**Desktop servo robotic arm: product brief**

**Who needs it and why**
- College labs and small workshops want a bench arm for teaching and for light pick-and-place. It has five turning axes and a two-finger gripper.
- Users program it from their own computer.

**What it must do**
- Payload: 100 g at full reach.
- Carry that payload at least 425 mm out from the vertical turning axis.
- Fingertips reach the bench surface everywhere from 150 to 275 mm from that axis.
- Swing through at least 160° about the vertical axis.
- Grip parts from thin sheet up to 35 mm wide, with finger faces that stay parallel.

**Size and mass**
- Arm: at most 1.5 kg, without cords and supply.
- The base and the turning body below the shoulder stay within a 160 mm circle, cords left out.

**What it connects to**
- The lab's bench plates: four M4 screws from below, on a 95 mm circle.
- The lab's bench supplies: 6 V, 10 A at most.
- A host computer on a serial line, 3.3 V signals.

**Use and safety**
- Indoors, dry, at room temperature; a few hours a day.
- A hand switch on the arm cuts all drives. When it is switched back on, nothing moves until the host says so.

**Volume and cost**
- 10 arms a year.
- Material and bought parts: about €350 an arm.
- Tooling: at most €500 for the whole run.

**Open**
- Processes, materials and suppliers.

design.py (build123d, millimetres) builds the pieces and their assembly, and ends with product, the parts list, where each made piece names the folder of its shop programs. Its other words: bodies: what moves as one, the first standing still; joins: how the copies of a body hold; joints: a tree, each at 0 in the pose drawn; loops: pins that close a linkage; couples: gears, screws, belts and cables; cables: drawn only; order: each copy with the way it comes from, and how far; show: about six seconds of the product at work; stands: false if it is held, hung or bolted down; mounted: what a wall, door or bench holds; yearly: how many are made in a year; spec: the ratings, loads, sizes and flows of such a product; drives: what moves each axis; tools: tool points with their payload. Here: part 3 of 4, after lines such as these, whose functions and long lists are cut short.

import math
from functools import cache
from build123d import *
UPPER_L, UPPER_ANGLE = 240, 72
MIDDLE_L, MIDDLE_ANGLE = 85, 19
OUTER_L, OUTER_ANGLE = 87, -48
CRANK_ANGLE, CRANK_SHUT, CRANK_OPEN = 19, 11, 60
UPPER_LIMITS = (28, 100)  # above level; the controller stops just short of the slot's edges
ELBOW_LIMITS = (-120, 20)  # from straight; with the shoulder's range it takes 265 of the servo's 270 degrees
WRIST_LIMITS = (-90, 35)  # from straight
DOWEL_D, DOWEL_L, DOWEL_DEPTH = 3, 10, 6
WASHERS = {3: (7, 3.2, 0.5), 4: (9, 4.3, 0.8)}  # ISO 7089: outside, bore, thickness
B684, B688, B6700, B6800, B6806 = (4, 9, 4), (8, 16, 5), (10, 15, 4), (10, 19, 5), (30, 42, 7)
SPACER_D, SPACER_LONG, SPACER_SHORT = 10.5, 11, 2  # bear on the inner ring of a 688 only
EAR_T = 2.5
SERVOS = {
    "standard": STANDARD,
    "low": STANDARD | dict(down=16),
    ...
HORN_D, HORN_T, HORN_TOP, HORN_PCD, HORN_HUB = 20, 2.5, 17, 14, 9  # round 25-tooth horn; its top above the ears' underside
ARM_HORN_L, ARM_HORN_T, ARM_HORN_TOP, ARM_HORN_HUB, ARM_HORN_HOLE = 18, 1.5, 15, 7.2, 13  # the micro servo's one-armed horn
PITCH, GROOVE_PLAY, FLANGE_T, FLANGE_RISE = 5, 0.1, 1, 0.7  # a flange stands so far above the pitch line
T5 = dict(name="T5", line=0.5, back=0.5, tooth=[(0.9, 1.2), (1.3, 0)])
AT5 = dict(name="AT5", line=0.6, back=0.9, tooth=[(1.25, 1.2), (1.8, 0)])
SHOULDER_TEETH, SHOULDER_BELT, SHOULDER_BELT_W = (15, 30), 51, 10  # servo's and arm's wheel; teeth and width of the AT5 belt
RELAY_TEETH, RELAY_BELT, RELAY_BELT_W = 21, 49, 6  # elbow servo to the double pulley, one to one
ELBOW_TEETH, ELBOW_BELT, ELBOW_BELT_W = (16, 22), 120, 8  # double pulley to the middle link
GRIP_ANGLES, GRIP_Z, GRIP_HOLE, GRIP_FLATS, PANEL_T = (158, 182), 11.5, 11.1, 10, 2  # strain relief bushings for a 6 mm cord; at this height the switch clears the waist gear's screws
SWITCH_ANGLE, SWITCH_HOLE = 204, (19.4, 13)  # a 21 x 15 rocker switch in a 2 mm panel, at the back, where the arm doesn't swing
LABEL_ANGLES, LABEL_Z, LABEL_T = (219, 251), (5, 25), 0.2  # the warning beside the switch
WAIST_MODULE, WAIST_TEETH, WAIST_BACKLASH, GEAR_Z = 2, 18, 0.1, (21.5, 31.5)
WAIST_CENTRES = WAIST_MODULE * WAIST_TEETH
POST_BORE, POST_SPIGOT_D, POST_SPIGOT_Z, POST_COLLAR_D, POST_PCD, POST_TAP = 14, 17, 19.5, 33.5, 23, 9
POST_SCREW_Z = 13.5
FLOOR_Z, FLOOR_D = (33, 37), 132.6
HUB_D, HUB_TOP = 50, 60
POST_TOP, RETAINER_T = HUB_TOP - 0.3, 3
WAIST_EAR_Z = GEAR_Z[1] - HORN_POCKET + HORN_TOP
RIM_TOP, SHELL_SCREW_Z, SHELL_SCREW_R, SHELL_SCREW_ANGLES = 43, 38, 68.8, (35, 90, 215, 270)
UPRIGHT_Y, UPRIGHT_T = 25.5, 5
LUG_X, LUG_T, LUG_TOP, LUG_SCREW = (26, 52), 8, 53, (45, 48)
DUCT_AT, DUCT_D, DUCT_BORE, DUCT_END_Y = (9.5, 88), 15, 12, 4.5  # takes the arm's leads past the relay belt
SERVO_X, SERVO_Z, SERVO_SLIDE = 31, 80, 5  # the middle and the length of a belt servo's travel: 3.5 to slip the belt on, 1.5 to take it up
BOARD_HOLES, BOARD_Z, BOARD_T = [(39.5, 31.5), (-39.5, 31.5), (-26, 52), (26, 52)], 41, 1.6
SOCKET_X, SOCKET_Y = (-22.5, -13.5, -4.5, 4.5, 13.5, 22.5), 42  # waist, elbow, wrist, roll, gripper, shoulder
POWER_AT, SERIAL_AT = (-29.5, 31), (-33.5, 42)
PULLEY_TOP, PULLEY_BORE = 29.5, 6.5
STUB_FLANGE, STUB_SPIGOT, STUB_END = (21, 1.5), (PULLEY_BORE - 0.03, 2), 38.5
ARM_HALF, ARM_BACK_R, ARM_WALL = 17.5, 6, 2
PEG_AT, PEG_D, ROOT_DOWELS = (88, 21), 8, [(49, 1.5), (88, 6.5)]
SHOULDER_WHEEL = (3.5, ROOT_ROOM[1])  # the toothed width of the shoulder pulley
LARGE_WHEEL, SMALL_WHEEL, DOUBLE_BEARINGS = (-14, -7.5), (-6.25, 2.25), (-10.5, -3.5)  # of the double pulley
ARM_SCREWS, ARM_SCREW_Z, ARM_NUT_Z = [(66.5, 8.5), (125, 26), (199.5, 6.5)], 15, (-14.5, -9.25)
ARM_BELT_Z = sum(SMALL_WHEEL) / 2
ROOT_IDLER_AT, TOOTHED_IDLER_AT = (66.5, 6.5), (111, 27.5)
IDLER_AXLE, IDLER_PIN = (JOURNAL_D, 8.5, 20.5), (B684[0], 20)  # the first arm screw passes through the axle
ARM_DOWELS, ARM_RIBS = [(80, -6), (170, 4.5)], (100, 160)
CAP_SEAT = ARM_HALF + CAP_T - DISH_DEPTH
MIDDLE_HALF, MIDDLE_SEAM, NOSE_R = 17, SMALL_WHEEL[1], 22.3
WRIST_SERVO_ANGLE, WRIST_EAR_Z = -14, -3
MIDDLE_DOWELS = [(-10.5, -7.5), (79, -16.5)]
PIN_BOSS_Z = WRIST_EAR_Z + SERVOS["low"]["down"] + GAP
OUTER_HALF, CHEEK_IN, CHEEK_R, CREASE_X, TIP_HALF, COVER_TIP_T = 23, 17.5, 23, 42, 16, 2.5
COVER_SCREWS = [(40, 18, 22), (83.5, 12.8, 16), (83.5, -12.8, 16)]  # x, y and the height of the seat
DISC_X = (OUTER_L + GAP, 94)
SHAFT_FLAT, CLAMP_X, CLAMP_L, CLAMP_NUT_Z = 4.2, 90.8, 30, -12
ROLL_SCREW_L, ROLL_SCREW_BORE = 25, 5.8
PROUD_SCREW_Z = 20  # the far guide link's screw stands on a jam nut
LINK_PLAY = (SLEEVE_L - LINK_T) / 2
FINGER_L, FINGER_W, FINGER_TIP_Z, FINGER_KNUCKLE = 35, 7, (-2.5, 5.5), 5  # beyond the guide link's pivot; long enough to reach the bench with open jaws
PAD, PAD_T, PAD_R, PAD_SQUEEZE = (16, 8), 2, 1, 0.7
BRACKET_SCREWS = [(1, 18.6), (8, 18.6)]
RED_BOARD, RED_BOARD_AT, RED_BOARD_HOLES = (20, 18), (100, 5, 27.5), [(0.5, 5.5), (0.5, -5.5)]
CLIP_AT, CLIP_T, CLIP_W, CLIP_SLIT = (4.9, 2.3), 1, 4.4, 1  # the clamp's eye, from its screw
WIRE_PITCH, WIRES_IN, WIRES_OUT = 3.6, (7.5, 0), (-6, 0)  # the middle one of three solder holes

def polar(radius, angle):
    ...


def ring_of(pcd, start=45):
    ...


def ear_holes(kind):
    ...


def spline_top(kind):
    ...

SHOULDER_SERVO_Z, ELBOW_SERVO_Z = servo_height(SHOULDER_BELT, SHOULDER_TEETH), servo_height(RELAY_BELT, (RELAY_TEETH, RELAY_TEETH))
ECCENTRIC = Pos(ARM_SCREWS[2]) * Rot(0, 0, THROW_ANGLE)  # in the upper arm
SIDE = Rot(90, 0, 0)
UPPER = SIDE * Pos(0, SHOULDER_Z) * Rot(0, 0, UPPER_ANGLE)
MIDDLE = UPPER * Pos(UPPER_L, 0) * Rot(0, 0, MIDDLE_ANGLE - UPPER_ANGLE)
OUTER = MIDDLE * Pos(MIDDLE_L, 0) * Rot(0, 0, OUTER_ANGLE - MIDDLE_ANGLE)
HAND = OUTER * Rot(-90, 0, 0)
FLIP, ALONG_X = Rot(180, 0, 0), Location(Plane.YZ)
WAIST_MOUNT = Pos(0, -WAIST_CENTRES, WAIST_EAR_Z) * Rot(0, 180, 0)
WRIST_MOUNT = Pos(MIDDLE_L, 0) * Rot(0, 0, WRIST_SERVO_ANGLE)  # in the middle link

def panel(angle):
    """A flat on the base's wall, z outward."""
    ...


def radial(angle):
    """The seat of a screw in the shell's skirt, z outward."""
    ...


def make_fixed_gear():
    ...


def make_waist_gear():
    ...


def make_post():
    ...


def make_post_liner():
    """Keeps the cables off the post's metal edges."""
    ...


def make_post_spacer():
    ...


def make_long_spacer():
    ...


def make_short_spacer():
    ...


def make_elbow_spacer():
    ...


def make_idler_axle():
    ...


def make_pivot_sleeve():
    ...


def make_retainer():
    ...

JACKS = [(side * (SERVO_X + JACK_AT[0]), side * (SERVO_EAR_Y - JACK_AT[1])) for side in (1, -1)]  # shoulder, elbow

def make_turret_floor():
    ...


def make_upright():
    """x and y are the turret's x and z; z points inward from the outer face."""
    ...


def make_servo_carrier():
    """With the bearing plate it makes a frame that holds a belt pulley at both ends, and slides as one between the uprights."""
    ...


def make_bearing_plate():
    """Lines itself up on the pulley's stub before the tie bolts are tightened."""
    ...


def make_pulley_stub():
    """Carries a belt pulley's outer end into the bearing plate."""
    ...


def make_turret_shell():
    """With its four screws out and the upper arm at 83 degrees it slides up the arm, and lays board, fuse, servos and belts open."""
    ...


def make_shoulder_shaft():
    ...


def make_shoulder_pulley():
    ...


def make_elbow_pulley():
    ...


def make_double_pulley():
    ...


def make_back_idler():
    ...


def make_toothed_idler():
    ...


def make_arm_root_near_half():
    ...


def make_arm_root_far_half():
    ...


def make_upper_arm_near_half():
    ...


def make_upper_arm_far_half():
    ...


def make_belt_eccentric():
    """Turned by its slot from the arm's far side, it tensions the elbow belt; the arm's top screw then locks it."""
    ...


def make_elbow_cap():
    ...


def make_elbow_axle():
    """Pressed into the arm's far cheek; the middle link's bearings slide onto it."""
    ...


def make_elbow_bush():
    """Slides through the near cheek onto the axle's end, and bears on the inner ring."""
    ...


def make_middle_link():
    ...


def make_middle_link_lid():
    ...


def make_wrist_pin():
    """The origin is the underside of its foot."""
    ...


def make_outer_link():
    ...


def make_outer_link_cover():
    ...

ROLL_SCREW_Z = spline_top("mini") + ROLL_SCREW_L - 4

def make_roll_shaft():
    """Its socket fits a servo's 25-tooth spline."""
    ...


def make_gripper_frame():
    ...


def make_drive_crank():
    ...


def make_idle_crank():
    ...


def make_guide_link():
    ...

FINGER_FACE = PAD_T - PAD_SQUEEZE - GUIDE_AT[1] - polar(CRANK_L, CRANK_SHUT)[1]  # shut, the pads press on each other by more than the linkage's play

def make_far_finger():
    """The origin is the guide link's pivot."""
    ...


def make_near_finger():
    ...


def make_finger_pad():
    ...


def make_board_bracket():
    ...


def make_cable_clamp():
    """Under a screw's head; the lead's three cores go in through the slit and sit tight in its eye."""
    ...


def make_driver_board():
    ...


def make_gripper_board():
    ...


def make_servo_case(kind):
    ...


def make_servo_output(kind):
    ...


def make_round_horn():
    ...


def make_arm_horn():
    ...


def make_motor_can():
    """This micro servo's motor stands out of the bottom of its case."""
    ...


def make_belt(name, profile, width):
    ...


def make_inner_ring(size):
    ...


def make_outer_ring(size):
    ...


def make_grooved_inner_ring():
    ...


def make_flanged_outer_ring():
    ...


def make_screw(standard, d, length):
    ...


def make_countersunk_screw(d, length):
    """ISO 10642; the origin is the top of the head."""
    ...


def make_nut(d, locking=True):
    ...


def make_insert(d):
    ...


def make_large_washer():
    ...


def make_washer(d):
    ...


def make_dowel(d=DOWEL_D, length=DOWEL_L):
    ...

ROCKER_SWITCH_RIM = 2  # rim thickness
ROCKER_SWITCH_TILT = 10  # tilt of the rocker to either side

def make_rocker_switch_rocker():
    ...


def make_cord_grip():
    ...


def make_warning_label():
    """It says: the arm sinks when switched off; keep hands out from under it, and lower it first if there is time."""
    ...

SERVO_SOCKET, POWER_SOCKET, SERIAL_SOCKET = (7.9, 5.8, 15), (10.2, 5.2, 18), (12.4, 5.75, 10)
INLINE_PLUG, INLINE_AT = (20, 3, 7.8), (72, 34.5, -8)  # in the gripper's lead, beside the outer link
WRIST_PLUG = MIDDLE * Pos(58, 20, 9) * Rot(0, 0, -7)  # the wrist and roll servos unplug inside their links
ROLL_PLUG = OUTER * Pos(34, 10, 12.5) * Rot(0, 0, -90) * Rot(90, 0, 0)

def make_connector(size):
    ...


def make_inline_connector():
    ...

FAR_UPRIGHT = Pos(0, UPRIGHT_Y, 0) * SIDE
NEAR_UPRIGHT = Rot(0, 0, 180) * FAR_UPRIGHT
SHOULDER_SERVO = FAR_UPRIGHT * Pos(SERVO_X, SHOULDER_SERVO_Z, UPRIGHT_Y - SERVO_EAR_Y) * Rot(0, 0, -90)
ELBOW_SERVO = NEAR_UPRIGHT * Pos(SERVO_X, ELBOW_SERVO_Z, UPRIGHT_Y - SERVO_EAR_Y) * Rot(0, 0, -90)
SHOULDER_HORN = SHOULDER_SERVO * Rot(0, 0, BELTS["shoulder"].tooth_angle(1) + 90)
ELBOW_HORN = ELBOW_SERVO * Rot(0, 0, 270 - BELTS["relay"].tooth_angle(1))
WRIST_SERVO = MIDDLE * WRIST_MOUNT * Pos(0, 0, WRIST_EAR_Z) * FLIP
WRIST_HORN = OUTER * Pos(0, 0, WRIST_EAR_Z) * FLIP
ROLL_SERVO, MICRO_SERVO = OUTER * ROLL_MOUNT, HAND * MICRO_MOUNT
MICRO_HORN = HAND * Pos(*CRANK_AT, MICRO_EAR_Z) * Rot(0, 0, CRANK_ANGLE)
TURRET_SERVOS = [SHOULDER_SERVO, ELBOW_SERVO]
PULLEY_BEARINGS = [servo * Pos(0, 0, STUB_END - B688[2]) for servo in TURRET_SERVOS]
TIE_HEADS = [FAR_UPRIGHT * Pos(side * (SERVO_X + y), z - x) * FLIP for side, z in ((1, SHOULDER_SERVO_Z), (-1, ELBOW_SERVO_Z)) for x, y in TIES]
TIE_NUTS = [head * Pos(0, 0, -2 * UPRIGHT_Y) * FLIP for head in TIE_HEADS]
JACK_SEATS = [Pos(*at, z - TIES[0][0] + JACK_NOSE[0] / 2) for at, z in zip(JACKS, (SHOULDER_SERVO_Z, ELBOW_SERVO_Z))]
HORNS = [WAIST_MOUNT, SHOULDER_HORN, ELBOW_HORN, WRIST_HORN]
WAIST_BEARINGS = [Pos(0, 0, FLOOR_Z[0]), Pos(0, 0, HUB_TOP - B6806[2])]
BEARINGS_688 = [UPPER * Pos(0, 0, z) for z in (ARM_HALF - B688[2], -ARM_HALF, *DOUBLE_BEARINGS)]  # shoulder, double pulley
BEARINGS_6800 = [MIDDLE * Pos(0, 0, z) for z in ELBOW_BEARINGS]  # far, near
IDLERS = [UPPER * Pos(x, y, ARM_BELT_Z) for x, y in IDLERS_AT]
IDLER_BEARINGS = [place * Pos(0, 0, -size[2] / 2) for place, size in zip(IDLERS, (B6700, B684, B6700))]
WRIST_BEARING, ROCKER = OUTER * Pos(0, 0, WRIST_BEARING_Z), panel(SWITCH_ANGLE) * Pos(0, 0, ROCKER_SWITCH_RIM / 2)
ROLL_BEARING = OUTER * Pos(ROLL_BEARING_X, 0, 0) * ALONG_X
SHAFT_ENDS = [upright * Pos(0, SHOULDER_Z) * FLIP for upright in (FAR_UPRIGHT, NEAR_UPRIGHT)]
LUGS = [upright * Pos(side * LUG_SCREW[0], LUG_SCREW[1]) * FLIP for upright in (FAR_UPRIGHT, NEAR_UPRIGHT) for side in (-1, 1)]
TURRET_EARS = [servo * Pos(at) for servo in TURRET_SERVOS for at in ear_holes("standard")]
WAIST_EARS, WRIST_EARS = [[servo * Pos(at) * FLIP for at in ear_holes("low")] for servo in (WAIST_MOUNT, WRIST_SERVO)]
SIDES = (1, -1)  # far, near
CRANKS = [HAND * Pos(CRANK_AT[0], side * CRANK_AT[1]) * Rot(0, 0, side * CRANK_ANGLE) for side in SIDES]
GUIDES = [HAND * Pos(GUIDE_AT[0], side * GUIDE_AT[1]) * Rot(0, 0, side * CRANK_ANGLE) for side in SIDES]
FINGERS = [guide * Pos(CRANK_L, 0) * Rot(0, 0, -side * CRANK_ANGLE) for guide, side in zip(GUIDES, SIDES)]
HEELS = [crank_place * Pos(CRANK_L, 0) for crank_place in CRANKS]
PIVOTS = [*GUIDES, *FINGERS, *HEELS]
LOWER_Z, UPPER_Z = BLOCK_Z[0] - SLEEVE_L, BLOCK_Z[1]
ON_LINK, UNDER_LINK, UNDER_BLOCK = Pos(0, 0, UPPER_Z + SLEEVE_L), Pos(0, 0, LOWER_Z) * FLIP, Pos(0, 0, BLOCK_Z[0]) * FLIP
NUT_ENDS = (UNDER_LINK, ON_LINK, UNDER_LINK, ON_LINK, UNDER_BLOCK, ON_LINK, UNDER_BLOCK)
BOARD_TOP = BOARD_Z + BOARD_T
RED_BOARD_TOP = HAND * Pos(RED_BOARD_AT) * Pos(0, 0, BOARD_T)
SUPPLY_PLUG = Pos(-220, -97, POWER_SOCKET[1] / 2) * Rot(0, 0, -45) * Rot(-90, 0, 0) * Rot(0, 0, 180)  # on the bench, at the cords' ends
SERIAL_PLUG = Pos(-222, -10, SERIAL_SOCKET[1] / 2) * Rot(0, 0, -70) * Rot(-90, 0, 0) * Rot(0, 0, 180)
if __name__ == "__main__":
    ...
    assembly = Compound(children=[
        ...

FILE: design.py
        ROCKER * Rot(0, 2 * ROCKER_SWITCH_TILT, 0) * Pos(0, 0, -ROCKER_SWITCH_RIM / 2) * make_rocker_switch_rocker(),  # Motor switch rocker-1
        *[panel(angle) * make_cord_grip() for angle in GRIP_ANGLES],  # Cord grip
        Location() * make_warning_label(),  # Warning label-1
        Location() * make_fixed_gear(),  # Fixed gear-1
        Location() * make_post_liner(),  # Post liner-1
        Location() * make_post(),  # Post-1
        *[Pos(*at, POST_SCREW_Z) * FLIP * make_screw("ISO4762", 3, 25) for at in ring_of(POST_PCD)],  # Post screw
        *[place * make_inner_ring(B6806) for place in WAIST_BEARINGS],  # Waist bearing inner ring
        *[place * make_outer_ring(B6806) for place in WAIST_BEARINGS],  # Waist bearing outer ring
        Pos(0, 0, FLOOR_Z[0] + B6806[2]) * make_post_spacer(),  # Post spacer-1
        Pos(0, 0, HUB_TOP) * make_retainer(),  # Retainer-1
        *[Pos(*at, HUB_TOP + RETAINER_T) * make_screw("ISO4762", 3, 8) for at in ring_of(POST_PCD, 0)],  # Retainer screw

        Location() * make_turret_floor(),  # Turret floor-1
        WAIST_MOUNT * make_servo_case("low"),  # Waist servo case-1
        WAIST_MOUNT * make_servo_output("low"),  # Waist servo output-1
        *[place * Pos(0, 0, -EAR_T) * make_insert(3) for place in WAIST_EARS],  # Waist servo insert
        *[place * make_washer(3) for place in WAIST_EARS],  # Waist servo washer
        *[place * Pos(0, 0, WASHERS[3][2]) * make_screw("ISO7380", 3, 8) for place in WAIST_EARS],  # Waist servo screw
        *[place * make_round_horn() for place in HORNS],  # Round horn
        *[place * Pos(0, 0, HORN_TOP) * make_screw("ISO7380", 3, 6) for place in HORNS],  # Horn screw
        WAIST_MOUNT * make_waist_gear(),  # Waist gear-1
        *[WAIST_MOUNT * Pos(*at, WAIST_EAR_Z - GEAR_Z[0]) * make_screw("ISO4762", 3, 12) for at in ring_of(HORN_PCD)],  # Waist gear screw
        Pos(0, 0, BOARD_Z) * make_driver_board(),  # Driver board-1
        *[Pos(*at, BOARD_TOP) * make_screw("TAPPING", 2.9, 9.5) for at in BOARD_HOLES[1:]],  # Driver board screw
        *[Pos(x, SOCKET_Y, BOARD_TOP) * make_connector(SERVO_SOCKET) for x in SOCKET_X],  # Servo connector
        Pos(*POWER_AT, BOARD_TOP) * make_connector(POWER_SOCKET),  # Power connector-1
        Pos(*SERIAL_AT, BOARD_TOP) * Rot(0, 0, 90) * make_connector(SERIAL_SOCKET),  # Serial connector-1
        *[place * make_upright() for place in (FAR_UPRIGHT, NEAR_UPRIGHT)],  # Upright
        *[place * Pos(0, 0, -UPRIGHT_T) * make_insert(4) for place in LUGS],  # Upright insert
        *[place * make_screw("ISO4762", 4, 12) for place in LUGS],  # Upright screw
        *[place * make_servo_carrier() for place in TURRET_SERVOS],  # Servo carrier
        *[place * make_insert(3) for place in TURRET_EARS],  # Carrier insert
        SHOULDER_SERVO * make_servo_case("standard"),  # Shoulder servo case-1
        SHOULDER_HORN * make_servo_output("standard"),  # Shoulder servo output-1
        ELBOW_SERVO * make_servo_case("standard"),  # Elbow servo case-1
        ELBOW_HORN * make_servo_output("standard"),  # Elbow servo output-1
        *[place * Pos(0, 0, EAR_T) * make_washer(3) for place in TURRET_EARS],  # Servo washer
        *[place * Pos(0, 0, EAR_T + WASHERS[3][2]) * make_screw("ISO7380", 3, 8) for place in TURRET_EARS],  # Servo screw
        SHOULDER_HORN * make_shoulder_pulley(),  # Shoulder pulley-1
        ELBOW_HORN * make_elbow_pulley(),  # Elbow pulley-1
        *[horn * make_pulley_stub() for horn in HORNS[1:3]],  # Pulley stub
        *[horn * Pos(*at, PULLEY_TOP + STUB_FLANGE[1]) * make_screw("ISO7380", 3, 18) for horn in HORNS[1:3] for at in ring_of(HORN_PCD)],  # Pulley screw
        *[place * make_bearing_plate() for place in TURRET_SERVOS],  # Bearing plate
        *[place * make_inner_ring(B688) for place in PULLEY_BEARINGS],  # Pulley bearing inner ring
        *[place * make_outer_ring(B688) for place in PULLEY_BEARINGS],  # Pulley bearing outer ring
        *[place * make_washer(4) for place in TIE_HEADS + TIE_NUTS],  # Tie washer
        *[place * Pos(0, 0, WASHERS[4][2]) * make_screw("ISO4762", 4, 60) for place in TIE_HEADS],  # Tie bolt
        *[place * Pos(0, 0, WASHERS[4][2]) * make_nut(4) for place in TIE_NUTS],  # Tie nut
        *[Pos(*at, LUG_TOP) * make_insert(4) for at in JACKS],  # Tension insert
        *[place * make_screw("ISO4762", 4, 20) for place in JACK_SEATS],  # Tension screw
        SIDE * Pos(0, 0, sum(SHOULDER_WHEEL) / 2) * make_belt("shoulder", AT5, SHOULDER_BELT_W),  # Shoulder belt-1
        SIDE * Pos(0, 0, sum(LARGE_WHEEL) / 2) * make_belt("relay", T5, RELAY_BELT_W),  # Relay belt-1
        UPPER * make_shoulder_shaft(),  # Shoulder shaft-1
        *[place * make_large_washer() for place in SHAFT_ENDS],  # Shaft washer
        *[place * Pos(0, 0, 1) * make_screw("ISO4762", 4, 8) for place in SHAFT_ENDS],  # Shaft screw
        Location() * make_turret_shell(),  # Turret shell-1
        *[radial(angle) * make_screw("TAPPING", 2.9, 9.5) for angle in SHELL_SCREW_ANGLES],  # Shell screw

        UPPER * make_arm_root_near_half(),  # Arm root near half-1
        UPPER * make_arm_root_far_half(),  # Arm root far half-1
        *[UPPER * Pos(*at, -DOWEL_L / 2) * make_dowel() for at in ROOT_DOWELS],  # Root dowel
        UPPER * make_upper_arm_near_half(),  # Upper arm near half-1
        UPPER * make_upper_arm_far_half(),  # Upper arm far half-1
        UPPER * make_double_pulley(),  # Double pulley-1
        *[place * make_inner_ring(B688) for place in BEARINGS_688],  # Joint bearing inner ring
        *[place * make_outer_ring(B688) for place in BEARINGS_688],  # Joint bearing outer ring
        UPPER * Pos(0, 0, DOUBLE_BEARINGS[1] + B688[2]) * make_long_spacer(),  # Long spacer-1
        *[UPPER * Pos(0, 0, z - SPACER_SHORT) * make_short_spacer() for z in DOUBLE_BEARINGS],  # Short spacer
        UPPER * Pos(*ROOT_IDLER_AT, -IDLER_AXLE[2] / 2) * make_idler_axle(),  # Idler axle-1
        UPPER * ECCENTRIC * make_belt_eccentric(),  # Belt eccentric-1
        *[place * make_back_idler() for place in IDLERS[::2]],  # Back idler
        *[place * make_inner_ring(B6700) for place in IDLER_BEARINGS[::2]],  # Back idler bearing inner ring
        *[place * make_outer_ring(B6700) for place in IDLER_BEARINGS[::2]],  # Back idler bearing outer ring
        IDLERS[1] * Pos(0, 0, -IDLER_PIN[1] / 2) * make_dowel(*IDLER_PIN),  # Idler pin-1
        IDLERS[1] * make_toothed_idler(),  # Toothed idler-1
        IDLER_BEARINGS[1] * make_inner_ring(B684),  # Idler bearing inner ring-1
        IDLER_BEARINGS[1] * make_outer_ring(B684),  # Idler bearing outer ring-1
        UPPER * Pos(0, 0, ARM_BELT_Z) * make_belt("elbow", T5, ELBOW_BELT_W),  # Elbow belt-1
        *[UPPER * Pos(*at, -DOWEL_L / 2) * make_dowel() for at in ARM_DOWELS],  # Arm dowel
        UPPER * Pos(*ARM_SCREWS[0], ARM_SCREW_Z) * make_screw("ISO7045", 4, 35),  # Tongue screw-1
        *[UPPER * Pos(*at, ARM_SCREW_Z) * make_screw("ISO7045", 4, 30) for at in ARM_SCREWS[1:]],  # Arm screw
        *[UPPER * Pos(*at, z) * FLIP * make_nut(4) for at, z in zip(ARM_SCREWS, ARM_NUT_Z)],  # Arm nut
        *[UPPER * Pos(UPPER_L, 0) * turn * Pos(0, 0, ARM_HALF) * make_elbow_cap() for turn in (Location(), FLIP)],  # Elbow cap
        UPPER * Pos(UPPER_L, 0) * make_elbow_axle(),  # Elbow axle-1
        *[place * make_inner_ring(B6800) for place in BEARINGS_6800],  # Elbow bearing inner ring
        *[place * make_outer_ring(B6800) for place in BEARINGS_6800],  # Elbow bearing outer ring
        BEARINGS_6800[0] * Pos(0, 0, B6800[2]) * make_elbow_spacer(),  # Elbow spacer-1
        UPPER * Pos(UPPER_L, 0) * make_elbow_bush(),  # Elbow bush-1
        UPPER * Pos(UPPER_L, 0, CAP_SEAT) * make_screw("ISO4762", 8, 50),  # Elbow screw-1
        UPPER * Pos(UPPER_L, 0, -CAP_SEAT) * FLIP * make_nut(8),  # Elbow nut-1

        MIDDLE * make_middle_link(),  # Middle link-1
        MIDDLE * make_middle_link_lid(),  # Middle link lid-1
        *[MIDDLE * Pos(*at, MIDDLE_SEAM - DOWEL_L / 2) * make_dowel() for at in MIDDLE_DOWELS],  # Link dowel
        WRIST_SERVO * make_servo_case("low"),  # Wrist servo case-1
        WRIST_HORN * make_servo_output("low"),  # Wrist servo output-1
        *[place * Pos(0, 0, -EAR_T) * make_insert(3) for place in WRIST_EARS],  # Link insert
        *[place * Pos(0, 0, MIDDLE_HALF - WRIST_EAR_Z - 0.1) * make_countersunk_screw(3, 30) for place in WRIST_EARS],  # Link screw
        MIDDLE * WRIST_MOUNT * Pos(0, 0, MIDDLE_HALF) * make_wrist_pin(),  # Wrist pin-1
        MIDDLE * WRIST_MOUNT * Pos(0, 0, PIN_BOSS_Z + 0.1) * FLIP * make_countersunk_screw(4, 8),  # Wrist pin screw-1
        WRIST_BEARING * make_grooved_inner_ring(),  # Wrist bearing inner ring-1
        WRIST_BEARING * make_flanged_outer_ring(),  # Wrist bearing outer ring-1

        OUTER * make_outer_link(),  # Outer link-1
        OUTER * make_outer_link_cover(),  # Outer link cover-1
        *[OUTER * Pos(at) * make_screw("TAPPING", 2.9, 13) for at in COVER_SCREWS],  # Cover screw
        *[OUTER * Pos(*at, -OUTER_HALF) * FLIP * make_screw("ISO7380", 3, 6) for at in ring_of(HORN_PCD)],  # Wrist horn screw
        ROLL_SERVO * make_servo_case("mini"),  # Roll servo case-1
        ROLL_SERVO * make_servo_output("mini"),  # Roll servo output-1
        *[ROLL_SERVO * Pos(at) * FLIP * make_screw("TAPPING", 2.9, 9.5) for at in ear_holes("mini")],  # Roll servo screw
        ROLL_BEARING * make_inner_ring(B6800),  # Roll bearing inner ring-1
        ROLL_BEARING * make_outer_ring(B6800),  # Roll bearing outer ring-1
        ROLL_SERVO * make_roll_shaft(),  # Roll shaft-1
        ROLL_SERVO * Pos(0, 0, ROLL_SCREW_Z) * make_screw("ISO4762", 3, ROLL_SCREW_L),  # Roll shaft screw-1

        HAND * make_gripper_frame(),  # Gripper frame-1
        HAND * Pos(CLAMP_X, 0, -SHAFT_FLAT - CLAMP_L) * FLIP * make_screw("ISO7045", 3, CLAMP_L),  # Clamp screw-1
        HAND * Pos(CLAMP_X, 0, CLAMP_NUT_Z) * make_nut(3),  # Clamp nut-1
        MICRO_SERVO * make_servo_case("micro"),  # Gripper servo case-1
        MICRO_SERVO * make_motor_can(),  # Gripper servo motor-1
        MICRO_HORN * make_servo_output("micro"),  # Gripper servo output-1

        *[MICRO_SERVO * Pos(at) * FLIP * make_screw("TAPPING", 2, 8) for at in ear_holes("micro")],  # Gripper servo screw
        MICRO_HORN * make_arm_horn(),  # Arm horn-1
        MICRO_HORN * Pos(0, 0, ARM_HORN_TOP) * make_screw("ISO7045", 2, 5),  # Arm horn screw-1
        MICRO_HORN * Pos(ARM_HORN_HOLE, 0, ARM_HORN_TOP) * make_screw("ISO7045", 2, 6),  # Crank screw-1
        CRANKS[0] * Pos(ARM_HORN_HOLE, 0, UPPER_Z + LINK_PLAY) * FLIP * make_nut(2, False),  # Crank nut-1
        CRANKS[0] * Pos(0, 0, UPPER_Z + LINK_PLAY) * make_drive_crank(),  # Drive crank-1
        CRANKS[1] * Pos(0, 0, UPPER_Z + LINK_PLAY) * make_idle_crank(),  # Idle crank-1
        *[place * Pos(0, 0, z + LINK_PLAY) * make_guide_link() for place in GUIDES for z in (UPPER_Z, LOWER_Z)],  # Guide link
        FINGERS[0] * make_far_finger(),  # Far finger-1
        FINGERS[1] * make_near_finger(),  # Near finger-1
        *[place * Pos(FINGER_L - PAD[0] / 2, side * FINGER_FACE, sum(FINGER_TIP_Z) / 2) * Rot(side * 90, 0, 0) * make_finger_pad() for place, side in zip(FINGERS, SIDES)],  # Finger pad
        *[place * Pos(0, 0, UPPER_Z) * make_pivot_sleeve() for place in (*PIVOTS, CRANKS[1])],  # Pivot sleeve
        *[place * Pos(0, 0, LOWER_Z) * make_pivot_sleeve() for place in PIVOTS[:4]],  # Pivot sleeve
        GUIDES[0] * Pos(0, 0, PROUD_SCREW_Z) * make_screw("ISO7045", 3, 30),  # Long pivot screw-1
        GUIDES[0] * ON_LINK * make_nut(3, False),  # Jam nut-1
        *[place * make_screw("ISO7045", 3, 22) for place in (GUIDES[1] * UNDER_LINK, FINGERS[0] * ON_LINK, FINGERS[1] * UNDER_LINK)],  # Guide screw
        *[place * make_screw("ISO7045", 3, 18) for place in (HEELS[0] * ON_LINK, HEELS[1] * UNDER_BLOCK, CRANKS[1] * ON_LINK)],  # Pivot screw
        *[place * end * make_nut(3) for place, end in zip((*PIVOTS, CRANKS[1]), NUT_ENDS)],  # Pivot nut
        HAND * make_board_bracket(),  # Board bracket-1
        *[HAND * ALONG_X * Pos(*at, DISC_X[1] + 4) * make_screw("TAPPING", 2.2, 9.5) for at in BRACKET_SCREWS],  # Bracket screw
        HAND * Pos(RED_BOARD_AT) * make_gripper_board(),  # Gripper board-1
        RED_BOARD_TOP * Pos(RED_BOARD_HOLES[0]) * make_cable_clamp(),  # Cable clamp-1
        *[RED_BOARD_TOP * Pos(*at, z) * make_screw("TAPPING", 2.2, 6.5) for at, z in zip(RED_BOARD_HOLES, (CLIP_T, 0))],  # Gripper board screw
        *[place * make_inline_connector() for place in (OUTER * Pos(INLINE_AT), WRIST_PLUG, ROLL_PLUG)],  # Lead connector
        SUPPLY_PLUG * make_connector(POWER_SOCKET),  # Supply plug-1
        SERIAL_PLUG * make_connector(SERIAL_SOCKET),  # Serial plug-1
    ])


# ---- The product ----
def each(piece, *numbers):
    return [f"{piece}-{k}" for k in numbers]


def first(piece, count):
    return each(piece, *range(1, count + 1))


def spot(place, *at):
    return list((place * Pos(*at)).position)


def way(place, *along):
    return [round(v, 9) for v in (place * Pos(*along)).position - place.position]


def made(name, material="PETG", finish="black plastic", **more):
    return {name: {"folder": name.lower().replace(" ", "_"), "material": material, "finish": finish, **more}}


def bought(what, *names, **more):
    return {name: {"bought": what, **more} for name in names}


def thread(d, pitch, start, end):
    return {"male": False, "d": d, "pitch": pitch, "from": list(start), "to": list(end)}


def servo(name, kind, what, grams):
    s, top = SERVOS[kind], spline_top(kind)
    socket = thread(s["screw"], {2: 0.4, 3: 0.5}[s["screw"]], (0, 0, top), (0, 0, top - s["spline_h"] - 1.5))
    return (bought(what, f"{name} servo case", material="PA6-GF30", finish="black plastic", grams=grams - 0.6)
            | bought(what, f"{name} servo output", material="brass", finish="brass", grams=0.6, threads=[socket]))


def belt_name(profile, teeth, width):
    return f"timing belt {profile['name']}, {PITCH} mm pitch, {width} wide, endless, {teeth * PITCH} long, polyurethane with high-flex steel cords"


def put(copies, place, along, travel):
    return {"put": [copies] if isinstance(copies, str) else copies, "from": way(place, *along), "travel": travel}


def bearing(name, *numbers):
    return each(f"{name} bearing inner ring", *numbers) + each(f"{name} bearing outer ring", *numbers)


def hinge(name, on, moves, place, limits=None, axis=(0, 0, 1)):
    return {"name": name, "type": "hinge", "on": on, "moves": moves, "at": spot(place, 0, 0, 0), "axis": way(place, *axis), **({"range": limits} if limits else {})}


WORLD, X, Y, Z = Location(), (1, 0, 0), (0, 1, 0), (0, 0, 1)
MX, MY, MZ = (-1, 0, 0), (0, -1, 0), (0, 0, -1)
LOW_SERVO = "hobby servo low profile 45 g, digital, metal gears, potentiometer, 180 deg, 1.2 N m at 6 V"
MICRO = "hobby servo micro 16 g, digital, metal gears, open motor can, potentiometer, 180 deg, 0.38 N m at 6 V"
F688 = "flanged ball bearing F688ZZ, 8 x 16 x 5, flange 18 x 1.1"
THIN = "thin section bearing 6700ZZ, 10 x 15 x 4, radial, 0.85 kN"
SWITCH = "rectangular rocker switch 21 x 15, cut-out 19.2 x 13, 1-pole, 10 A"
WHITE = "#f4f0ea plastic"
BLACK = "#26272b plastic"

PIECES = {}
for name in ("Base", "Middle link", "Middle link lid", "Outer link", "Outer link cover", "Gripper frame", "Drive crank", "Idle crank", "Guide link",
             "Far finger", "Near finger", "Board bracket", "Cable clamp"):
    PIECES |= made(name, finish=BLACK)
for name in ("Fixed gear", "Post liner", "Waist gear", "Turret floor", "Upright", "Turret shell", "Servo carrier", "Bearing plate", "Shoulder pulley",
             "Elbow pulley", "Back idler", "Toothed idler", "Arm root near half", "Arm root far half", "Upper arm near half", "Upper arm far half", "Elbow cap"):
    PIECES |= made(name, finish=WHITE)
for name in ("Post", "Post spacer", "Retainer", "Long spacer", "Short spacer", "Pulley stub", "Idler axle", "Belt eccentric", "Elbow axle", "Elbow spacer",
             "Elbow bush", "Roll shaft"):
    PIECES |= made(name, "aluminium 6061-T6", "aluminium")
PIECES |= {
    **made("Double pulley", finish="grey plastic"),
    **made("Shoulder shaft", "free-cutting steel 11SMnPb30", "steel"),
    **made("Wrist pin", "free-cutting steel 11SMnPb30", "blackened steel"),
    **made("Pivot sleeve", "brass C360", "brass"),
    **made("Finger pad", "rubber NR", "black rubber"),
    **made("Driver board", "FR4", "green"),
    **made("Gripper board", "FR4", "#d8323c plastic"),
    **servo("Waist", "low", LOW_SERVO, 45),
    **servo("Shoulder", "standard", "hobby servo standard 65 g, digital, potentiometer, 270 deg, 3.2 N m at 7.4 V, 2.6 N m at 6 V", 65),
    **servo("Elbow", "standard", "hobby servo standard 60 g, digital, potentiometer, 270 deg, 2 N m at 6.8 V, 1.75 N m at 6 V", 60),
    **servo("Wrist", "low", LOW_SERVO, 45),
    **servo("Roll", "mini", "hobby servo mini 28 g, metal gears, potentiometer, 180 deg, 0.45 N m at 6 V", 28),
    **servo("Gripper", "micro", MICRO, 12),
    **bought(MICRO, "Gripper servo motor", material="steel", finish="steel", grams=4),
    **bought("round servo horn 20 mm, 25-tooth spline, 4 x M3", "Round horn", material="aluminium 6061", finish="aluminium", grams=2.5,
             threads=[thread(3, 0.5, (*at, HORN_TOP), (*at, HORN_TOP - HORN_T)) for at in ring_of(HORN_PCD)]),
    **bought("one-armed servo horn, 21-tooth spline", "Arm horn", material="pom", finish="black plastic", grams=0.4),
    **bought(belt_name(AT5, SHOULDER_BELT, SHOULDER_BELT_W), "Shoulder belt", material="TPU", finish="black rubber", grams=8, flexible=True),
    **bought(belt_name(T5, RELAY_BELT, RELAY_BELT_W), "Relay belt", material="TPU", finish="black rubber", grams=3.5, flexible=True),
    **bought(belt_name(T5, ELBOW_BELT, ELBOW_BELT_W), "Elbow belt", material="TPU", finish="black rubber", grams=11, flexible=True),
    **bought("thin section bearing 30 x 42 x 7, radial, 2.9 kN", "Waist bearing inner ring", material="steel", finish="steel", grams=9),
    **bought("thin section bearing 30 x 42 x 7, radial, 2.9 kN", "Waist bearing outer ring", material="steel", finish="steel", grams=15),
    **bought("BEARING 688", "Joint bearing inner ring", "Joint bearing outer ring", "Pulley bearing inner ring", "Pulley bearing outer ring"),
    **bought("BEARING 684", "Idler bearing inner ring", "Idler bearing outer ring"),
    **bought(THIN, "Back idler bearing inner ring", material="steel", finish="steel", grams=0.7),
    **bought(THIN, "Back idler bearing outer ring", material="steel", finish="steel", grams=1.2),
    **bought("BEARING 6800", "Roll bearing inner ring", "Roll bearing outer ring", "Elbow bearing inner ring", "Elbow bearing outer ring"),
    **bought(F688, "Wrist bearing inner ring", material="steel", finish="steel", grams=1.1),
    **bought(F688, "Wrist bearing outer ring", material="steel", finish="steel", grams=3.4),
    **bought(SWITCH, "Motor switch housing", material="PA6", finish="black plastic", grams=3),
    **bought(SWITCH, "Motor switch rocker", material="PA6", finish="black plastic", grams=1),
    **bought("strain relief bushing, hole 11.1 x 10, round cord 6", "Cord grip", material="PA6", finish="black plastic", grams=1.2),
    **bought("printed polyester label 34 x 20, self-adhesive", "Warning label", material="PETG", finish="yellow plastic", grams=0.2),
    **bought("keyed 3-pole connector KK 254, header and plug, 4 A", "Servo connector", material="PA6", finish="white plastic", grams=0.8),
    **bought("keyed 2-pole connector XT30, socket and plug, 15 A", "Power connector", material="PA6", finish="yellow plastic", grams=2),
    **bought("keyed 4-pole connector JST XH, header and plug, 3 A", "Serial connector", material="PA6", finish="white plastic", grams=0.7),
    **bought("keyed 3-pole inline servo connector, plug and socket, 3 A", "Lead connector", material="PA6", finish="white plastic", grams=0.7),
    **bought("keyed 2-pole cable plug XT30, 15 A", "Supply plug", material="PA6", finish="black plastic", grams=1.5),
    **bought("keyed 4-pole cable plug, 2.5 mm pitch, 3 A", "Serial plug", material="PA6", finish="black plastic", grams=0.7),
    **bought("INSERT M4x6", "Bench insert", "Upright insert", "Tension insert"),
    **bought("INSERT M3x6", "Link insert", "Waist servo insert", "Carrier insert"),
    # Screws that go into metal and have no lock nut carry a nylon locking patch, which their standards' names can't say
    **bought("ISO4762 M3x8", "Retainer screw"),
    **bought("ISO4762 M3x12", "Waist gear screw"),
    **bought("ISO4762 M3x25", "Post screw", "Roll shaft screw"),
    **bought("ISO4762 M4x8", "Shaft screw"),
    **bought("ISO4762 M4x12", "Upright screw"),
    **bought("ISO4762 M4x20", "Tension screw"),
    **bought("ISO4762 M4x60", "Tie bolt"),
    **bought("ISO4762 M8x50", "Elbow screw", finish="stainless steel"),  # 4 N m, which leaves 2 kN on the inner rings
    **bought("ISO7380 M3x6", "Horn screw", "Wrist horn screw"),
    **bought("ISO7380 M3x8", "Waist servo screw", "Servo screw"),
    **bought("ISO7380 M3x18", "Pulley screw"),
    **bought("ISO7045 M2x5", "Arm horn screw"),
    **bought("ISO7045 M3x18", "Pivot screw", finish="zinc steel"),
    **bought("ISO7045 M3x22", "Guide screw", finish="blackened steel"),
    **bought("ISO7045 M3x30", "Clamp screw", "Long pivot screw", finish="zinc steel"),
    **bought("ISO7045 M4x30", "Arm screw", finish="zinc steel"),
    **bought("ISO7045 M4x35", "Tongue screw", finish="zinc steel"),
    **bought("ISO10642 M3x30", "Link screw", finish="blackened steel"),
    **bought("ISO10642 M4x8", "Wrist pin screw", finish="blackened steel"),
    **bought("TAPPING 2.9x9.5", "Driver board screw", "Shell screw", "Roll servo screw", finish="zinc steel"),
    **bought("TAPPING 2.9x13", "Cover screw", finish="zinc steel"),
    **bought("ISO7045 M2x6", "Crank screw"),
    **bought("ISO4032 M2", "Crank nut"),
    **bought("TAPPING 2x8", "Gripper servo screw"),
    **bought("TAPPING 2.2x6.5", "Gripper board screw"),
    **bought("TAPPING 2.2x9.5", "Bracket screw"),
    **bought("ISO10511 M3", "Pivot nut", "Clamp nut"),
    **bought("ISO10511 M4", "Tie nut", "Arm nut"),
    **bought("ISO7040 M8", "Elbow nut"),
    **bought("ISO4032 M3", "Jam nut"),
    **bought("large washer M4, ISO 7093, 4.3 x 12 x 1", "Shaft washer", material="steel", finish="zinc steel", grams=0.8),
    **bought("ISO7089 M3", "Waist servo washer", "Servo washer"),
    **bought("ISO7089 M4", "Tie washer"),
    **bought("ISO2338 3x10", "Root dowel", "Arm dowel", "Link dowel"),
    **bought("ISO2338 4x20", "Idler pin"),
}

IDLER_WHEELS = [("Back idler-1", "Back idler bearing outer ring-1"), ("Toothed idler-1", "Idler bearing outer ring-1"), ("Back idler-2", "Back idler bearing outer ring-2")]
BODIES = {
    "base": ["Base-1"],
    "rocker": ["Motor switch rocker-1"],
    "turret": ["Turret floor-1", "Turret shell-1", "Waist servo case-1", "Shoulder servo case-1", "Elbow servo case-1", "Driver board-1",
               "Power connector-1", "Serial connector-1", "Shoulder belt-1", "Relay belt-1", "Shoulder shaft-1", "Long spacer-1",
               *first("Waist bearing outer ring", 2), *first("Waist servo insert", 4), *first("Waist servo washer", 4), *first("Waist servo screw", 4),
               *first("Driver board screw", 3), *first("Servo connector", 6), *first("Upright", 2), *first("Upright insert", 4), *first("Upright screw", 4),
               *first("Servo carrier", 2), *first("Carrier insert", 8), *first("Servo washer", 8), *first("Servo screw", 8),
               *first("Bearing plate", 2), *first("Pulley bearing outer ring", 2), *first("Tie washer", 8), *first("Tie bolt", 4), *first("Tie nut", 4),
               *first("Tension insert", 2), *first("Tension screw", 2), *first("Shaft washer", 2), *first("Shaft screw", 2),
               *first("Shell screw", 4), *first("Joint bearing inner ring", 4), *first("Short spacer", 2)],
    "waist gear": ["Waist gear-1", "Waist servo output-1", "Round horn-1", "Horn screw-1", *first("Waist gear screw", 4)],
    "shoulder pulley": ["Shoulder pulley-1", "Shoulder servo output-1", "Round horn-2", "Horn screw-2", "Pulley stub-1", "Pulley bearing inner ring-1",
                        *first("Pulley screw", 4)],
    "elbow pulley": ["Elbow pulley-1", "Elbow servo output-1", "Round horn-3", "Horn screw-3", "Pulley stub-2", "Pulley bearing inner ring-2",
                     *each("Pulley screw", 5, 6, 7, 8)],
    "double pulley": ["Double pulley-1", *each("Joint bearing outer ring", 3, 4)],
    "upper arm": ["Upper arm near half-1", "Upper arm far half-1", "Arm root near half-1", "Arm root far half-1", *first("Root dowel", 2),
                  "Elbow belt-1", "Elbow axle-1", "Elbow spacer-1", "Elbow bush-1", "Elbow screw-1", "Elbow nut-1",
                  *first("Joint bearing outer ring", 2), *first("Elbow bearing inner ring", 2), *first("Back idler bearing inner ring", 2),
                  "Idler axle-1", "Idler pin-1", "Idler bearing inner ring-1", "Belt eccentric-1", "Tongue screw-1",
                  *first("Arm dowel", 2), *first("Arm screw", 2), *first("Arm nut", 2), *first("Elbow cap", 2)],
    **{f"idler {k}": list(wheel) for k, wheel in enumerate(IDLER_WHEELS, 1)},
    "middle link": ["Middle link-1", "Middle link lid-1", "Wrist servo case-1", "Wrist pin-1", "Wrist pin screw-1", "Wrist bearing inner ring-1", "Lead connector-2",
                    *first("Elbow bearing outer ring", 2), *first("Link dowel", 2), *first("Link insert", 4), *first("Link screw", 4)],
    "outer link": ["Outer link-1", "Outer link cover-1", "Wrist servo output-1", "Round horn-4", "Horn screw-4", "Wrist bearing outer ring-1", "Lead connector-3",
                   "Roll servo case-1", "Roll bearing outer ring-1", *first("Cover screw", 3), *first("Wrist horn screw", 4), *first("Roll servo screw", 2)],
    "gripper": ["Gripper frame-1", "Roll servo output-1", "Roll bearing inner ring-1", "Roll shaft-1", "Roll shaft screw-1", "Clamp screw-1", "Clamp nut-1",
                "Gripper servo case-1", "Gripper servo motor-1", "Board bracket-1", "Gripper board-1", "Cable clamp-1",
                "Lead connector-1",  # hangs in the lead, next to its clamp
                *first("Gripper servo screw", 2), *first("Bracket screw", 2), *first("Gripper board screw", 2),
                *each("Pivot sleeve", 1, 2, 7, 8, 9), "Long pivot screw-1", "Jam nut-1", "Guide screw-1", "Pivot screw-3", *each("Pivot nut", 1, 2, 7)],
    "drive crank": ["Drive crank-1", "Gripper servo output-1", "Arm horn-1", "Arm horn screw-1", "Crank screw-1", "Crank nut-1"],
    "idle crank": ["Idle crank-1"],
    **{f"guide link {k}": [f"Guide link-{k}"] for k in (1, 2, 3, 4)},
    "far finger": ["Far finger-1", "Finger pad-1", *each("Pivot sleeve", 3, 5, 10), "Guide screw-2", "Pivot screw-1", *each("Pivot nut", 3, 5)],
    "near finger": ["Near finger-1", "Finger pad-2", *each("Pivot sleeve", 4, 6, 11), "Guide screw-3", "Pivot screw-2", *each("Pivot nut", 4, 6)],
}

RING_SEATS = ["Arm root near half-1", "Arm root far half-1", "Double pulley-1", "Double pulley-1"]
JOINS = [
    # The knurled inserts are melted in with an iron, not pressed cold
    *[[insert, "Base-1", "press"] for insert in first("Bench insert", 4)],
    *[[insert, "Turret floor-1", "press"] for insert in first("Waist servo insert", 4) + first("Upright insert", 4) + first("Tension insert", 2)],
    *[[insert, f"Servo carrier-{k // 4 + 1}", "press"] for k, insert in enumerate(first("Carrier insert", 8))],
    *[[insert, "Middle link-1", "press"] for insert in first("Link insert", 4)],
    *[[part, "Base-1", "snap"] for part in ("Motor switch housing-1", *first("Cord grip", 2))],
    # Each pressed ring has a shoulder or its flange on one side, and is shut in from the other
    *[[outer, "Turret floor-1", "press"] for outer in first("Waist bearing outer ring", 2)],
    *[[outer, housing, "press"] for outer, housing in zip(first("Joint bearing outer ring", 4), RING_SEATS)],
    *[[f"Pulley bearing outer ring-{k}", f"Bearing plate-{k}", "press"] for k in (1, 2)],
    *[[outer, wheel, "press"] for wheel, outer in IDLER_WHEELS],
    ["Elbow bearing outer ring-1", "Middle link-1", "press"], ["Elbow bearing outer ring-2", "Middle link lid-1", "press"],
    ["Elbow axle-1", "Upper arm far half-1", "press"],
    ["Wrist bearing outer ring-1", "Outer link cover-1", "press"],
    ["Roll bearing outer ring-1", "Outer link-1", "press"],
    *[[part, "Driver board-1", "solder"] for part in (*first("Servo connector", 6), "Power connector-1", "Serial connector-1")],
    ["Finger pad-1", "Far finger-1", "glue"], ["Finger pad-2", "Near finger-1", "glue"],
    ["Warning label-1", "Base-1", "glue"],
]

JOINTS = [
    hinge("waist", "base", "turret", Pos(0, 0, FLOOR_Z[0]), [-90, 90]),
    hinge("shoulder", "turret", "upper arm", UPPER, [limit - UPPER_ANGLE for limit in UPPER_LIMITS]),
    hinge("elbow", "upper arm", "middle link", MIDDLE, [limit + UPPER_ANGLE - MIDDLE_ANGLE for limit in ELBOW_LIMITS]),
    hinge("wrist pitch", "middle link", "outer link", OUTER, [limit + MIDDLE_ANGLE - OUTER_ANGLE for limit in WRIST_LIMITS]),
    hinge("wrist roll", "outer link", "gripper", ROLL_BEARING, [-90, 90]),
    hinge("grip", "gripper", "drive crank", CRANKS[0] * Pos(0, 0, UPPER_Z), [CRANK_SHUT - CRANK_ANGLE, CRANK_OPEN - CRANK_ANGLE]),
    hinge("motor switch", "base", "rocker", ROCKER, [-2 * ROCKER_SWITCH_TILT, 0], Y) | {"holds_by": ["Motor switch housing-1", "Motor switch rocker-1"]},
    hinge("waist gear", "turret", "waist gear", Pos(0, -WAIST_CENTRES, sum(GEAR_Z) / 2)),
    hinge("shoulder pulley", "turret", "shoulder pulley", SIDE * Pos(SERVO_X, SHOULDER_SERVO_Z)),
    hinge("double pulley", "upper arm", "double pulley", UPPER),
    hinge("elbow pulley", "turret", "elbow pulley", SIDE * Pos(-SERVO_X, ELBOW_SERVO_Z)),
    *[hinge(f"idler {k + 1}", "upper arm", f"idler {k + 1}", place) for k, place in enumerate(IDLERS)],
    hinge("idle crank", "gripper", "idle crank", CRANKS[1] * Pos(0, 0, UPPER_Z)),
    *[hinge(f"guide link {k + 1}", "gripper", f"guide link {k + 1}", GUIDES[k // 2] * Pos(0, 0, (UPPER_Z, LOWER_Z)[k % 2])) for k in range(4)],
    hinge("far finger", "drive crank", "far finger", HEELS[0] * Pos(0, 0, UPPER_Z)),
    hinge("near finger", "idle crank", "near finger", HEELS[1] * Pos(0, 0, UPPER_Z)),
]
LOOPS = [{"between": [f"guide link {k + 1}", ("far finger", "near finger")[k // 2]], "at": spot(FINGERS[k // 2], 0, 0, (UPPER_Z, LOWER_Z)[k % 2]),
          "axis": way(HAND, *Z)} for k in range(4)]
COUPLES = [
    {"follows": "waist gear", "drive": "waist", "ratio": 1, "between": ["Waist gear-1", "Fixed gear-1"]},
    {"follows": "shoulder pulley", "drive": "shoulder", "between": ["Shoulder pulley-1", "Arm root near half-1"], "belt": "Shoulder belt-1"},
    {"follows": "double pulley", "drive": "elbow", "between": ["Double pulley-1", "Middle link-1"], "belt": "Elbow belt-1"},
    {"follows": "elbow pulley", "drive": "double pulley", "between": ["Elbow pulley-1", "Double pulley-1"], "belt": "Relay belt-1"},
    *[{"follows": f"idler {k}", "drive": "elbow", "between": [wheel, "Middle link-1"], "belt": "Elbow belt-1", "crossed": k != 2}
      for k, (wheel, _) in enumerate(IDLER_WHEELS, 1)],
    {"follows": "idle crank", "drive": "grip", "ratio": -1, "between": ["Idle crank-1", "Drive crank-1"]},
]


def drive(joint, name, stall, ratio, speed, **more):
    """A hobby servo bears a third of its stall torque for good; a belt or gear stage passes 97% of it."""
    peak = stall * ratio * 0.97 ** more.pop("stages", 0)
    return {"joint": joint, "by": [f"{name} servo case-1", f"{name} servo output-1"], "rated": round(peak / 3, 2), "peak": round(peak, 2), "speed": speed, "brake": False, **more}


# Each belt bears its servo's stall torque: the shoulder belt 218 of 230 N, the relay belt 105 of 120 N, the elbow belt 133 of 160 N.
DRIVES = [
    drive("waist", "Waist", 1.2, 1, 60, stages=1),
    drive("shoulder", "Shoulder", 2.6, SHOULDER_TEETH[1] / SHOULDER_TEETH[0], 50, stages=1),
    drive("elbow", "Elbow", 1.75, ELBOW_TEETH[1] / ELBOW_TEETH[0], 75, stages=2, **{"with": "shoulder"}),
    drive("wrist pitch", "Wrist", 1.2, 1, 90),
    drive("wrist roll", "Roll", 0.45, 1, 180),
    drive("grip", "Gripper", 0.38, 1, 50),
]

ORDER = [
    {"put": ["Base-1"]},
    put(first("Bench insert", 4), WORLD, MZ, 10),
    put(["Motor switch housing-1", "Motor switch rocker-1"], panel(SWITCH_ANGLE), Z, 25),
    *[put(f"Cord grip-{k + 1}", panel(angle), Z, 15) for k, angle in enumerate(GRIP_ANGLES)],
    put("Warning label-1", Rot(0, 0, sum(LABEL_ANGLES) / 2), X, 15),
    put("Fixed gear-1", WORLD, Z, 15),
    put("Post liner-1", WORLD, Z, 20),
    {"group": "floor", "steps": [
        {"put": ["Turret floor-1"]},
        put(first("Waist servo insert", 4) + first("Tension insert", 2), WORLD, Z, 20),
        put(each("Upright insert", 1, 2), WORLD, Y, 15), put(each("Upright insert", 3, 4), WORLD, MY, 15),
        put(bearing("Waist", 1), WORLD, MZ, 12), put("Post spacer-1", WORLD, Z, 25), put(bearing("Waist", 2), WORLD, Z, 12),
        put("Post-1", WORLD, MZ, 35), put("Retainer-1", WORLD, Z, 15), put(first("Retainer screw", 4), WORLD, Z, 15),
        put(["Waist servo case-1", "Waist servo output-1"], WORLD, Z, 35),
        put(first("Waist servo washer", 4), WORLD, Z, 20), put(first("Waist servo screw", 4), WORLD, Z, 20),
        put("Round horn-1", WORLD, MZ, 10), put("Horn screw-1", WORLD, MZ, 10),
        put("Waist gear-1", WORLD, MZ, 10), put(first("Waist gear screw", 4), WORLD, MZ, 12),
        {"group": "driver board", "steps": [{"put": ["Driver board-1"]}, put([*first("Servo connector", 6), "Power connector-1", "Serial connector-1"], WORLD, Z, 10)]},
        put("@driver board", WORLD, Z, 30), put(first("Driver board screw", 3), WORLD, Z, 20)]},
    put("@floor", WORLD, Z, 50),
    put(first("Post screw", 4), WORLD, MZ, 45),
]
for k, (name, place) in enumerate(zip(("Shoulder", "Elbow"), TURRET_SERVOS), 1):
    four = range(4 * k - 3, 4 * k + 1)
    ORDER += [
        {"group": f"{name.lower()} drive", "steps": [
            {"put": [f"Servo carrier-{k}"]}, put(each("Carrier insert", *four), place, Z, 10),
            put([f"{name} servo case-1", f"{name} servo output-1"], place, Z, 60),
            put(each("Servo washer", *four), place, Z, 15), put(each("Servo screw", *four), place, Z, 20),
            put(f"Round horn-{k + 1}", place, Z, 10), put(f"Horn screw-{k + 1}", place, Z, 10),
            put(f"{name} pulley-1", place, Z, 20), put(f"Pulley stub-{k}", place, Z, 10), put(each("Pulley screw", *four), place, Z, 20)]},
        {"group": f"{name.lower()} plate", "steps": [{"put": [f"Bearing plate-{k}"]}, put(bearing("Pulley", k), place, MZ, 10)]}]
for k, (wheel, outer) in enumerate(IDLER_WHEELS, 1):
    ORDER += [{"group": f"idler {k}", "steps": [{"put": [wheel]}, put([outer.replace("outer", "inner"), outer], UPPER, Z, 10)]}]
ORDER += [
    {"group": "double pulley", "steps": [
        {"put": ["Double pulley-1"]}, put(bearing("Joint", 3), UPPER, MZ, 12), put("Short spacer-2", UPPER, Z, 12), put(bearing("Joint", 4), UPPER, Z, 10)]},
    {"group": "far root", "steps": [
        {"put": ["Arm root far half-1"]}, put(bearing("Joint", 2), UPPER, MZ, 10), put(first("Root dowel", 2), UPPER, Z, 10), put("Idler axle-1", UPPER, Z, 15)]},
    {"group": "near root", "steps": [{"put": ["Arm root near half-1"]}, put(bearing("Joint", 1), UPPER, Z, 10)]},
    {"group": "shoulder", "steps": [  # built lying on the far upright, so that all is threaded from above onto shaft and bolts
        {"put": ["Upright-1"]},
        put("Shoulder shaft-1", UPPER, Z, 10), put("Shaft washer-1", UPPER, MZ, 10), put("Shaft screw-1", UPPER, MZ, 15),
        put(first("Tie washer", 4), UPPER, MZ, 5), put(first("Tie bolt", 4), UPPER, MZ, 62),
        put("@elbow plate", UPPER, Z, 62), put("@shoulder drive", UPPER, Z, 78),
        put("@far root", UPPER, Z, 60), put("Short spacer-1", UPPER, Z, 40), put("@double pulley", UPPER, Z, 50), put("@elbow drive", UPPER, Z, 60),
        put("@idler 1", UPPER, Z, 20),
        # The endless belts aren't wound: they are looped over their wheels with the drives slid up, before the root is closed.
        # To change one, the arm's near half and the near upright come off and the root is opened
        *[{"put": [f"{name} belt-1"], "in_place": "wound"} for name in ("Relay", "Elbow", "Shoulder")],
        put("Long spacer-1", UPPER, Z, 25), put("@near root", UPPER, Z, 50), put("@shoulder plate", UPPER, Z, 20), put("Upright-2", UPPER, Z, 40),
        put(each("Tie washer", 5, 6, 7, 8), UPPER, Z, 10), put(first("Tie nut", 4), UPPER, Z, 10),
        put("Shaft washer-2", UPPER, Z, 10), put("Shaft screw-2", UPPER, Z, 15)]},
    put("@shoulder", WORLD, Z, 40),
    put(each("Upright screw", 1, 2), WORLD, Y, 15), put(each("Upright screw", 3, 4), WORLD, MY, 15),
    put(first("Tension screw", 2), WORLD, Z, 130),  # they draw the belts tight, and the tie nuts then lock the drives
    put("Turret shell-1", WORLD, Z, 220),
    *[put(f"Shell screw-{k + 1}", radial(angle), Z, 15) for k, angle in enumerate(SHELL_SCREW_ANGLES)],
    {"group": "middle link", "steps": [
        {"put": ["Middle link-1"]},
        put(first("Link insert", 4), MIDDLE, Z, 15), put(first("Link dowel", 2), MIDDLE, Z, 10), put(bearing("Elbow", 1), MIDDLE, MZ, 12),
        put(["Wrist servo case-1", "Wrist servo output-1"], MIDDLE, Z, 25), put("Lead connector-2", MIDDLE, Z, 10),
        put("Round horn-4", MIDDLE, MZ, 10), put("Horn screw-4", MIDDLE, MZ, 10)]},
    {"group": "far half", "steps": [
        {"put": ["Upper arm far half-1"]},
        put(first("Arm nut", 2), UPPER, MZ, 15), put("Belt eccentric-1", UPPER, MZ, 20), put([*first("Arm dowel", 2), "Idler pin-1"], UPPER, Z, 15),
        put("Elbow cap-2", UPPER, MZ, 10), put("Elbow axle-1", UPPER, MZ, 36), put("@middle link", UPPER, Z, 32), put("Elbow spacer-1", UPPER, Z, 25)]},
    put("@far half", UPPER, MZ, 35),
    put("@idler 2", UPPER, Z, 25), put("@idler 3", UPPER, Z, 25),
    {"group": "lid", "steps": [
        {"put": ["Middle link lid-1"]}, put(bearing("Elbow", 2), MIDDLE, Z, 15), put("Wrist pin-1", MIDDLE, Z, 10), put("Wrist pin screw-1", MIDDLE, MZ, 20)]},
    put("@lid", MIDDLE, Z, 20), put(first("Link screw", 4), MIDDLE, Z, 35),
    put("Upper arm near half-1", UPPER, Z, 25), put(["Tongue screw-1", *first("Arm screw", 2)], UPPER, Z, 40),
    put("Elbow cap-1", UPPER, Z, 10), put("Elbow bush-1", UPPER, Z, 15), put("Elbow screw-1", UPPER, Z, 55), put("Elbow nut-1", UPPER, MZ, 15),
    {"group": "outer link", "steps": [
        {"put": ["Outer link-1"]},
        put(bearing("Roll", 1), OUTER, X, 10), put(["Roll servo case-1", "Roll servo output-1"], OUTER, MX, 92),
        put(first("Roll servo screw", 2), OUTER, MX, 15), put("Roll shaft-1", OUTER, X, 33), put("Roll shaft screw-1", OUTER, X, 40)]},
    put("@outer link", OUTER, MZ, 45), put("Lead connector-3", OUTER, Z, 10),
    {"group": "cover", "steps": [{"put": ["Outer link cover-1"]}, put(bearing("Wrist", 1), OUTER, MZ, 10)]},
    put("@cover", OUTER, Z, 15), put(first("Cover screw", 3), OUTER, Z, 20),
    put(first("Wrist horn screw", 4), OUTER, MZ, 10),  # last, when the wrist's bearing has lined the link up
    {"group": "gripper", "steps": [
        {"put": ["Gripper frame-1"]}, put("Clamp nut-1", HAND, MX, 10),
        put(["Gripper servo case-1", "Gripper servo motor-1", "Gripper servo output-1"], HAND, MZ, 40), put(first("Gripper servo screw", 2), HAND, MZ, 25),
        {"group": "drive crank", "steps": [
            {"put": ["Drive crank-1"]}, put("Arm horn-1", HAND, Z, 15), put("Crank screw-1", HAND, Z, 10), put("Crank nut-1", HAND, MZ, 5)]},
        put("@drive crank", HAND, Z, 15), put("Arm horn screw-1", HAND, Z, 15),
        put("Idle crank-1", HAND, Z, 15), put("Pivot sleeve-7", HAND, Z, 15), put("Pivot screw-3", HAND, Z, 30), put("Pivot nut-7", HAND, MZ, 20),
        put(each("Guide link", 1, 3), HAND, Z, 15), put(each("Pivot sleeve", 1, 2), HAND, Z, 15),
        {"group": "long pivot", "steps": [{"put": ["Long pivot screw-1"]}, put("Jam nut-1", HAND, MZ, 30)]}, put("@long pivot", HAND, Z, 30),
        *[{"group": f"{name.lower()} finger", "steps": [{"put": [f"{name} finger-1"]}, put(f"Finger pad-{k + 1}", HAND, (MY, Y)[k], 5)]} for k, name in enumerate(("Far", "Near"))],
        put("@far finger", HAND, MZ, 25), put("@near finger", HAND, MZ, 25),
        put(each("Pivot sleeve", 3, 4, 5, 6), HAND, Z, 15), put(["Guide screw-2", "Pivot screw-1"], HAND, Z, 30),
        put(each("Guide link", 2, 4), HAND, MZ, 20), put(each("Pivot sleeve", 8, 9, 10, 11), HAND, MZ, 20), put(each("Pivot nut", 1, 3, 5), HAND, MZ, 20),
        put([*each("Guide screw", 1, 3), "Pivot screw-2"], HAND, MZ, 30), put(each("Pivot nut", 2, 4, 6), HAND, Z, 20),
        put("Board bracket-1", HAND, Z, 15), put(first("Bracket screw", 2), HAND, X, 25),
        put("Gripper board-1", HAND, Z, 10), put("Cable clamp-1", HAND, Z, 10), put(first("Gripper board screw", 2), HAND, Z, 12)]},
    put("@gripper", HAND, X, 15), put("Clamp screw-1", HAND, MZ, 25),
    put(["Lead connector-1", "Supply plug-1", "Serial plug-1"], WORLD, Z, 20),  # crimped on their leads
]


def on(body, place, *points):
    return [(body, (place * Pos(*at)).position) for at in points]


def strands(route, count, d):
    """The cores of a lead, side by side along its route."""
    cores, across = [[] for _ in range(count)], Vector(0.1, 1, 0.2)
    for k, (body, at) in enumerate(route):
        heading = (route[min(k + 1, len(route) - 1)][1] - route[max(k - 1, 0)][1]).normalized()
        across = (across - heading * across.dot(heading)).normalized()
        for n, core in enumerate(cores):
            u, v = polar(d / 2 / math.sin(math.pi / count), 360 * n / count)
            core.append((body, at + across * u + heading.cross(across) * v))
    return cores


def wire(route, d, colour):
    return {"d": d, "finish": f"{colour} plastic", "through": [[body, [round(v, 2) for v in at]] for body, at in route]}


def servo_lead(*route, pads=([], [], [])):
    """Signal, plus and minus; each core may end on a solder pad of its own."""
    return [wire(core + pad, SERVO_CORE_D, colour) for core, pad, colour in zip(strands(sum(route, []), 3, SERVO_CORE_D), pads, ("white", RED, DARK))]


def solder_pads(x, y):
    return [on("gripper", RED_BOARD_TOP * Pos(x, y + k * WIRE_PITCH), (0, 0.6, 2), (0, 0, 0)) for k in (-1, 0, 1)]


def socket(k):
    return on("turret", Pos(SOCKET_X[k], SOCKET_Y, BOARD_TOP + SERVO_SOCKET[2]), (0, 0, 0), (0, 0, 4))


def up_the_arm(k):
    """From the driver board to the middle link: lead k lies beside the two others."""
    s = LEAD_PITCH * (k - 1)
    x, z, lane = *DUCT_AT, ARM_BELT_Z + 0.2 - s
    return (socket(k + 2) + on("turret", WORLD, (x + s, 50, 76), (x + s, 51, 92), (x + s, 41, 97), (x + s, 32, z + 2), (x + s, 24, z), (x + s, 5, z),  # a bight for the shoulder's travel
                               (x - 1 + s, 1 + s / 3, z + 4), (2 + s / 2, 1.8 + s / 1.5, 104), (-7, -lane, 114), (-18, -lane, 127))
            + on("upper arm", UPPER, (-14, 17, lane), (0, 22, lane), (10, 21.2, lane), (16, 20.6, lane), (24 + s, 22.1 + s / 5.5, lane), (27.5 + s, 22.7 + s / 5.5, lane + 4.5),
                 (31 + s, 22.8 + s / 5.5, 7.5 - s / 2), (42, 21.5 + s / 1.5, 8.5 - s / 2), (54, 22 + s, 9.5), (70, 22 + s, 9.5), (100, 14 + s, 9.5),
                 (130, 14 + s, 9.5), (160, 14 + s, 9.5), (198, 19 + s, 10.5), (210, 15.5 + s, 11), (221, 10.5 + s, 11.5), (233, 15 + s, 11.5), (243, 16.5 + s, 10.5))
            + on("middle link", MIDDLE, (3, 16.8 + s, 5.8), (12, 12.8 + s, 5.4), (22, 11 + s, 5.4), (33, 13 + s, 5.4)))
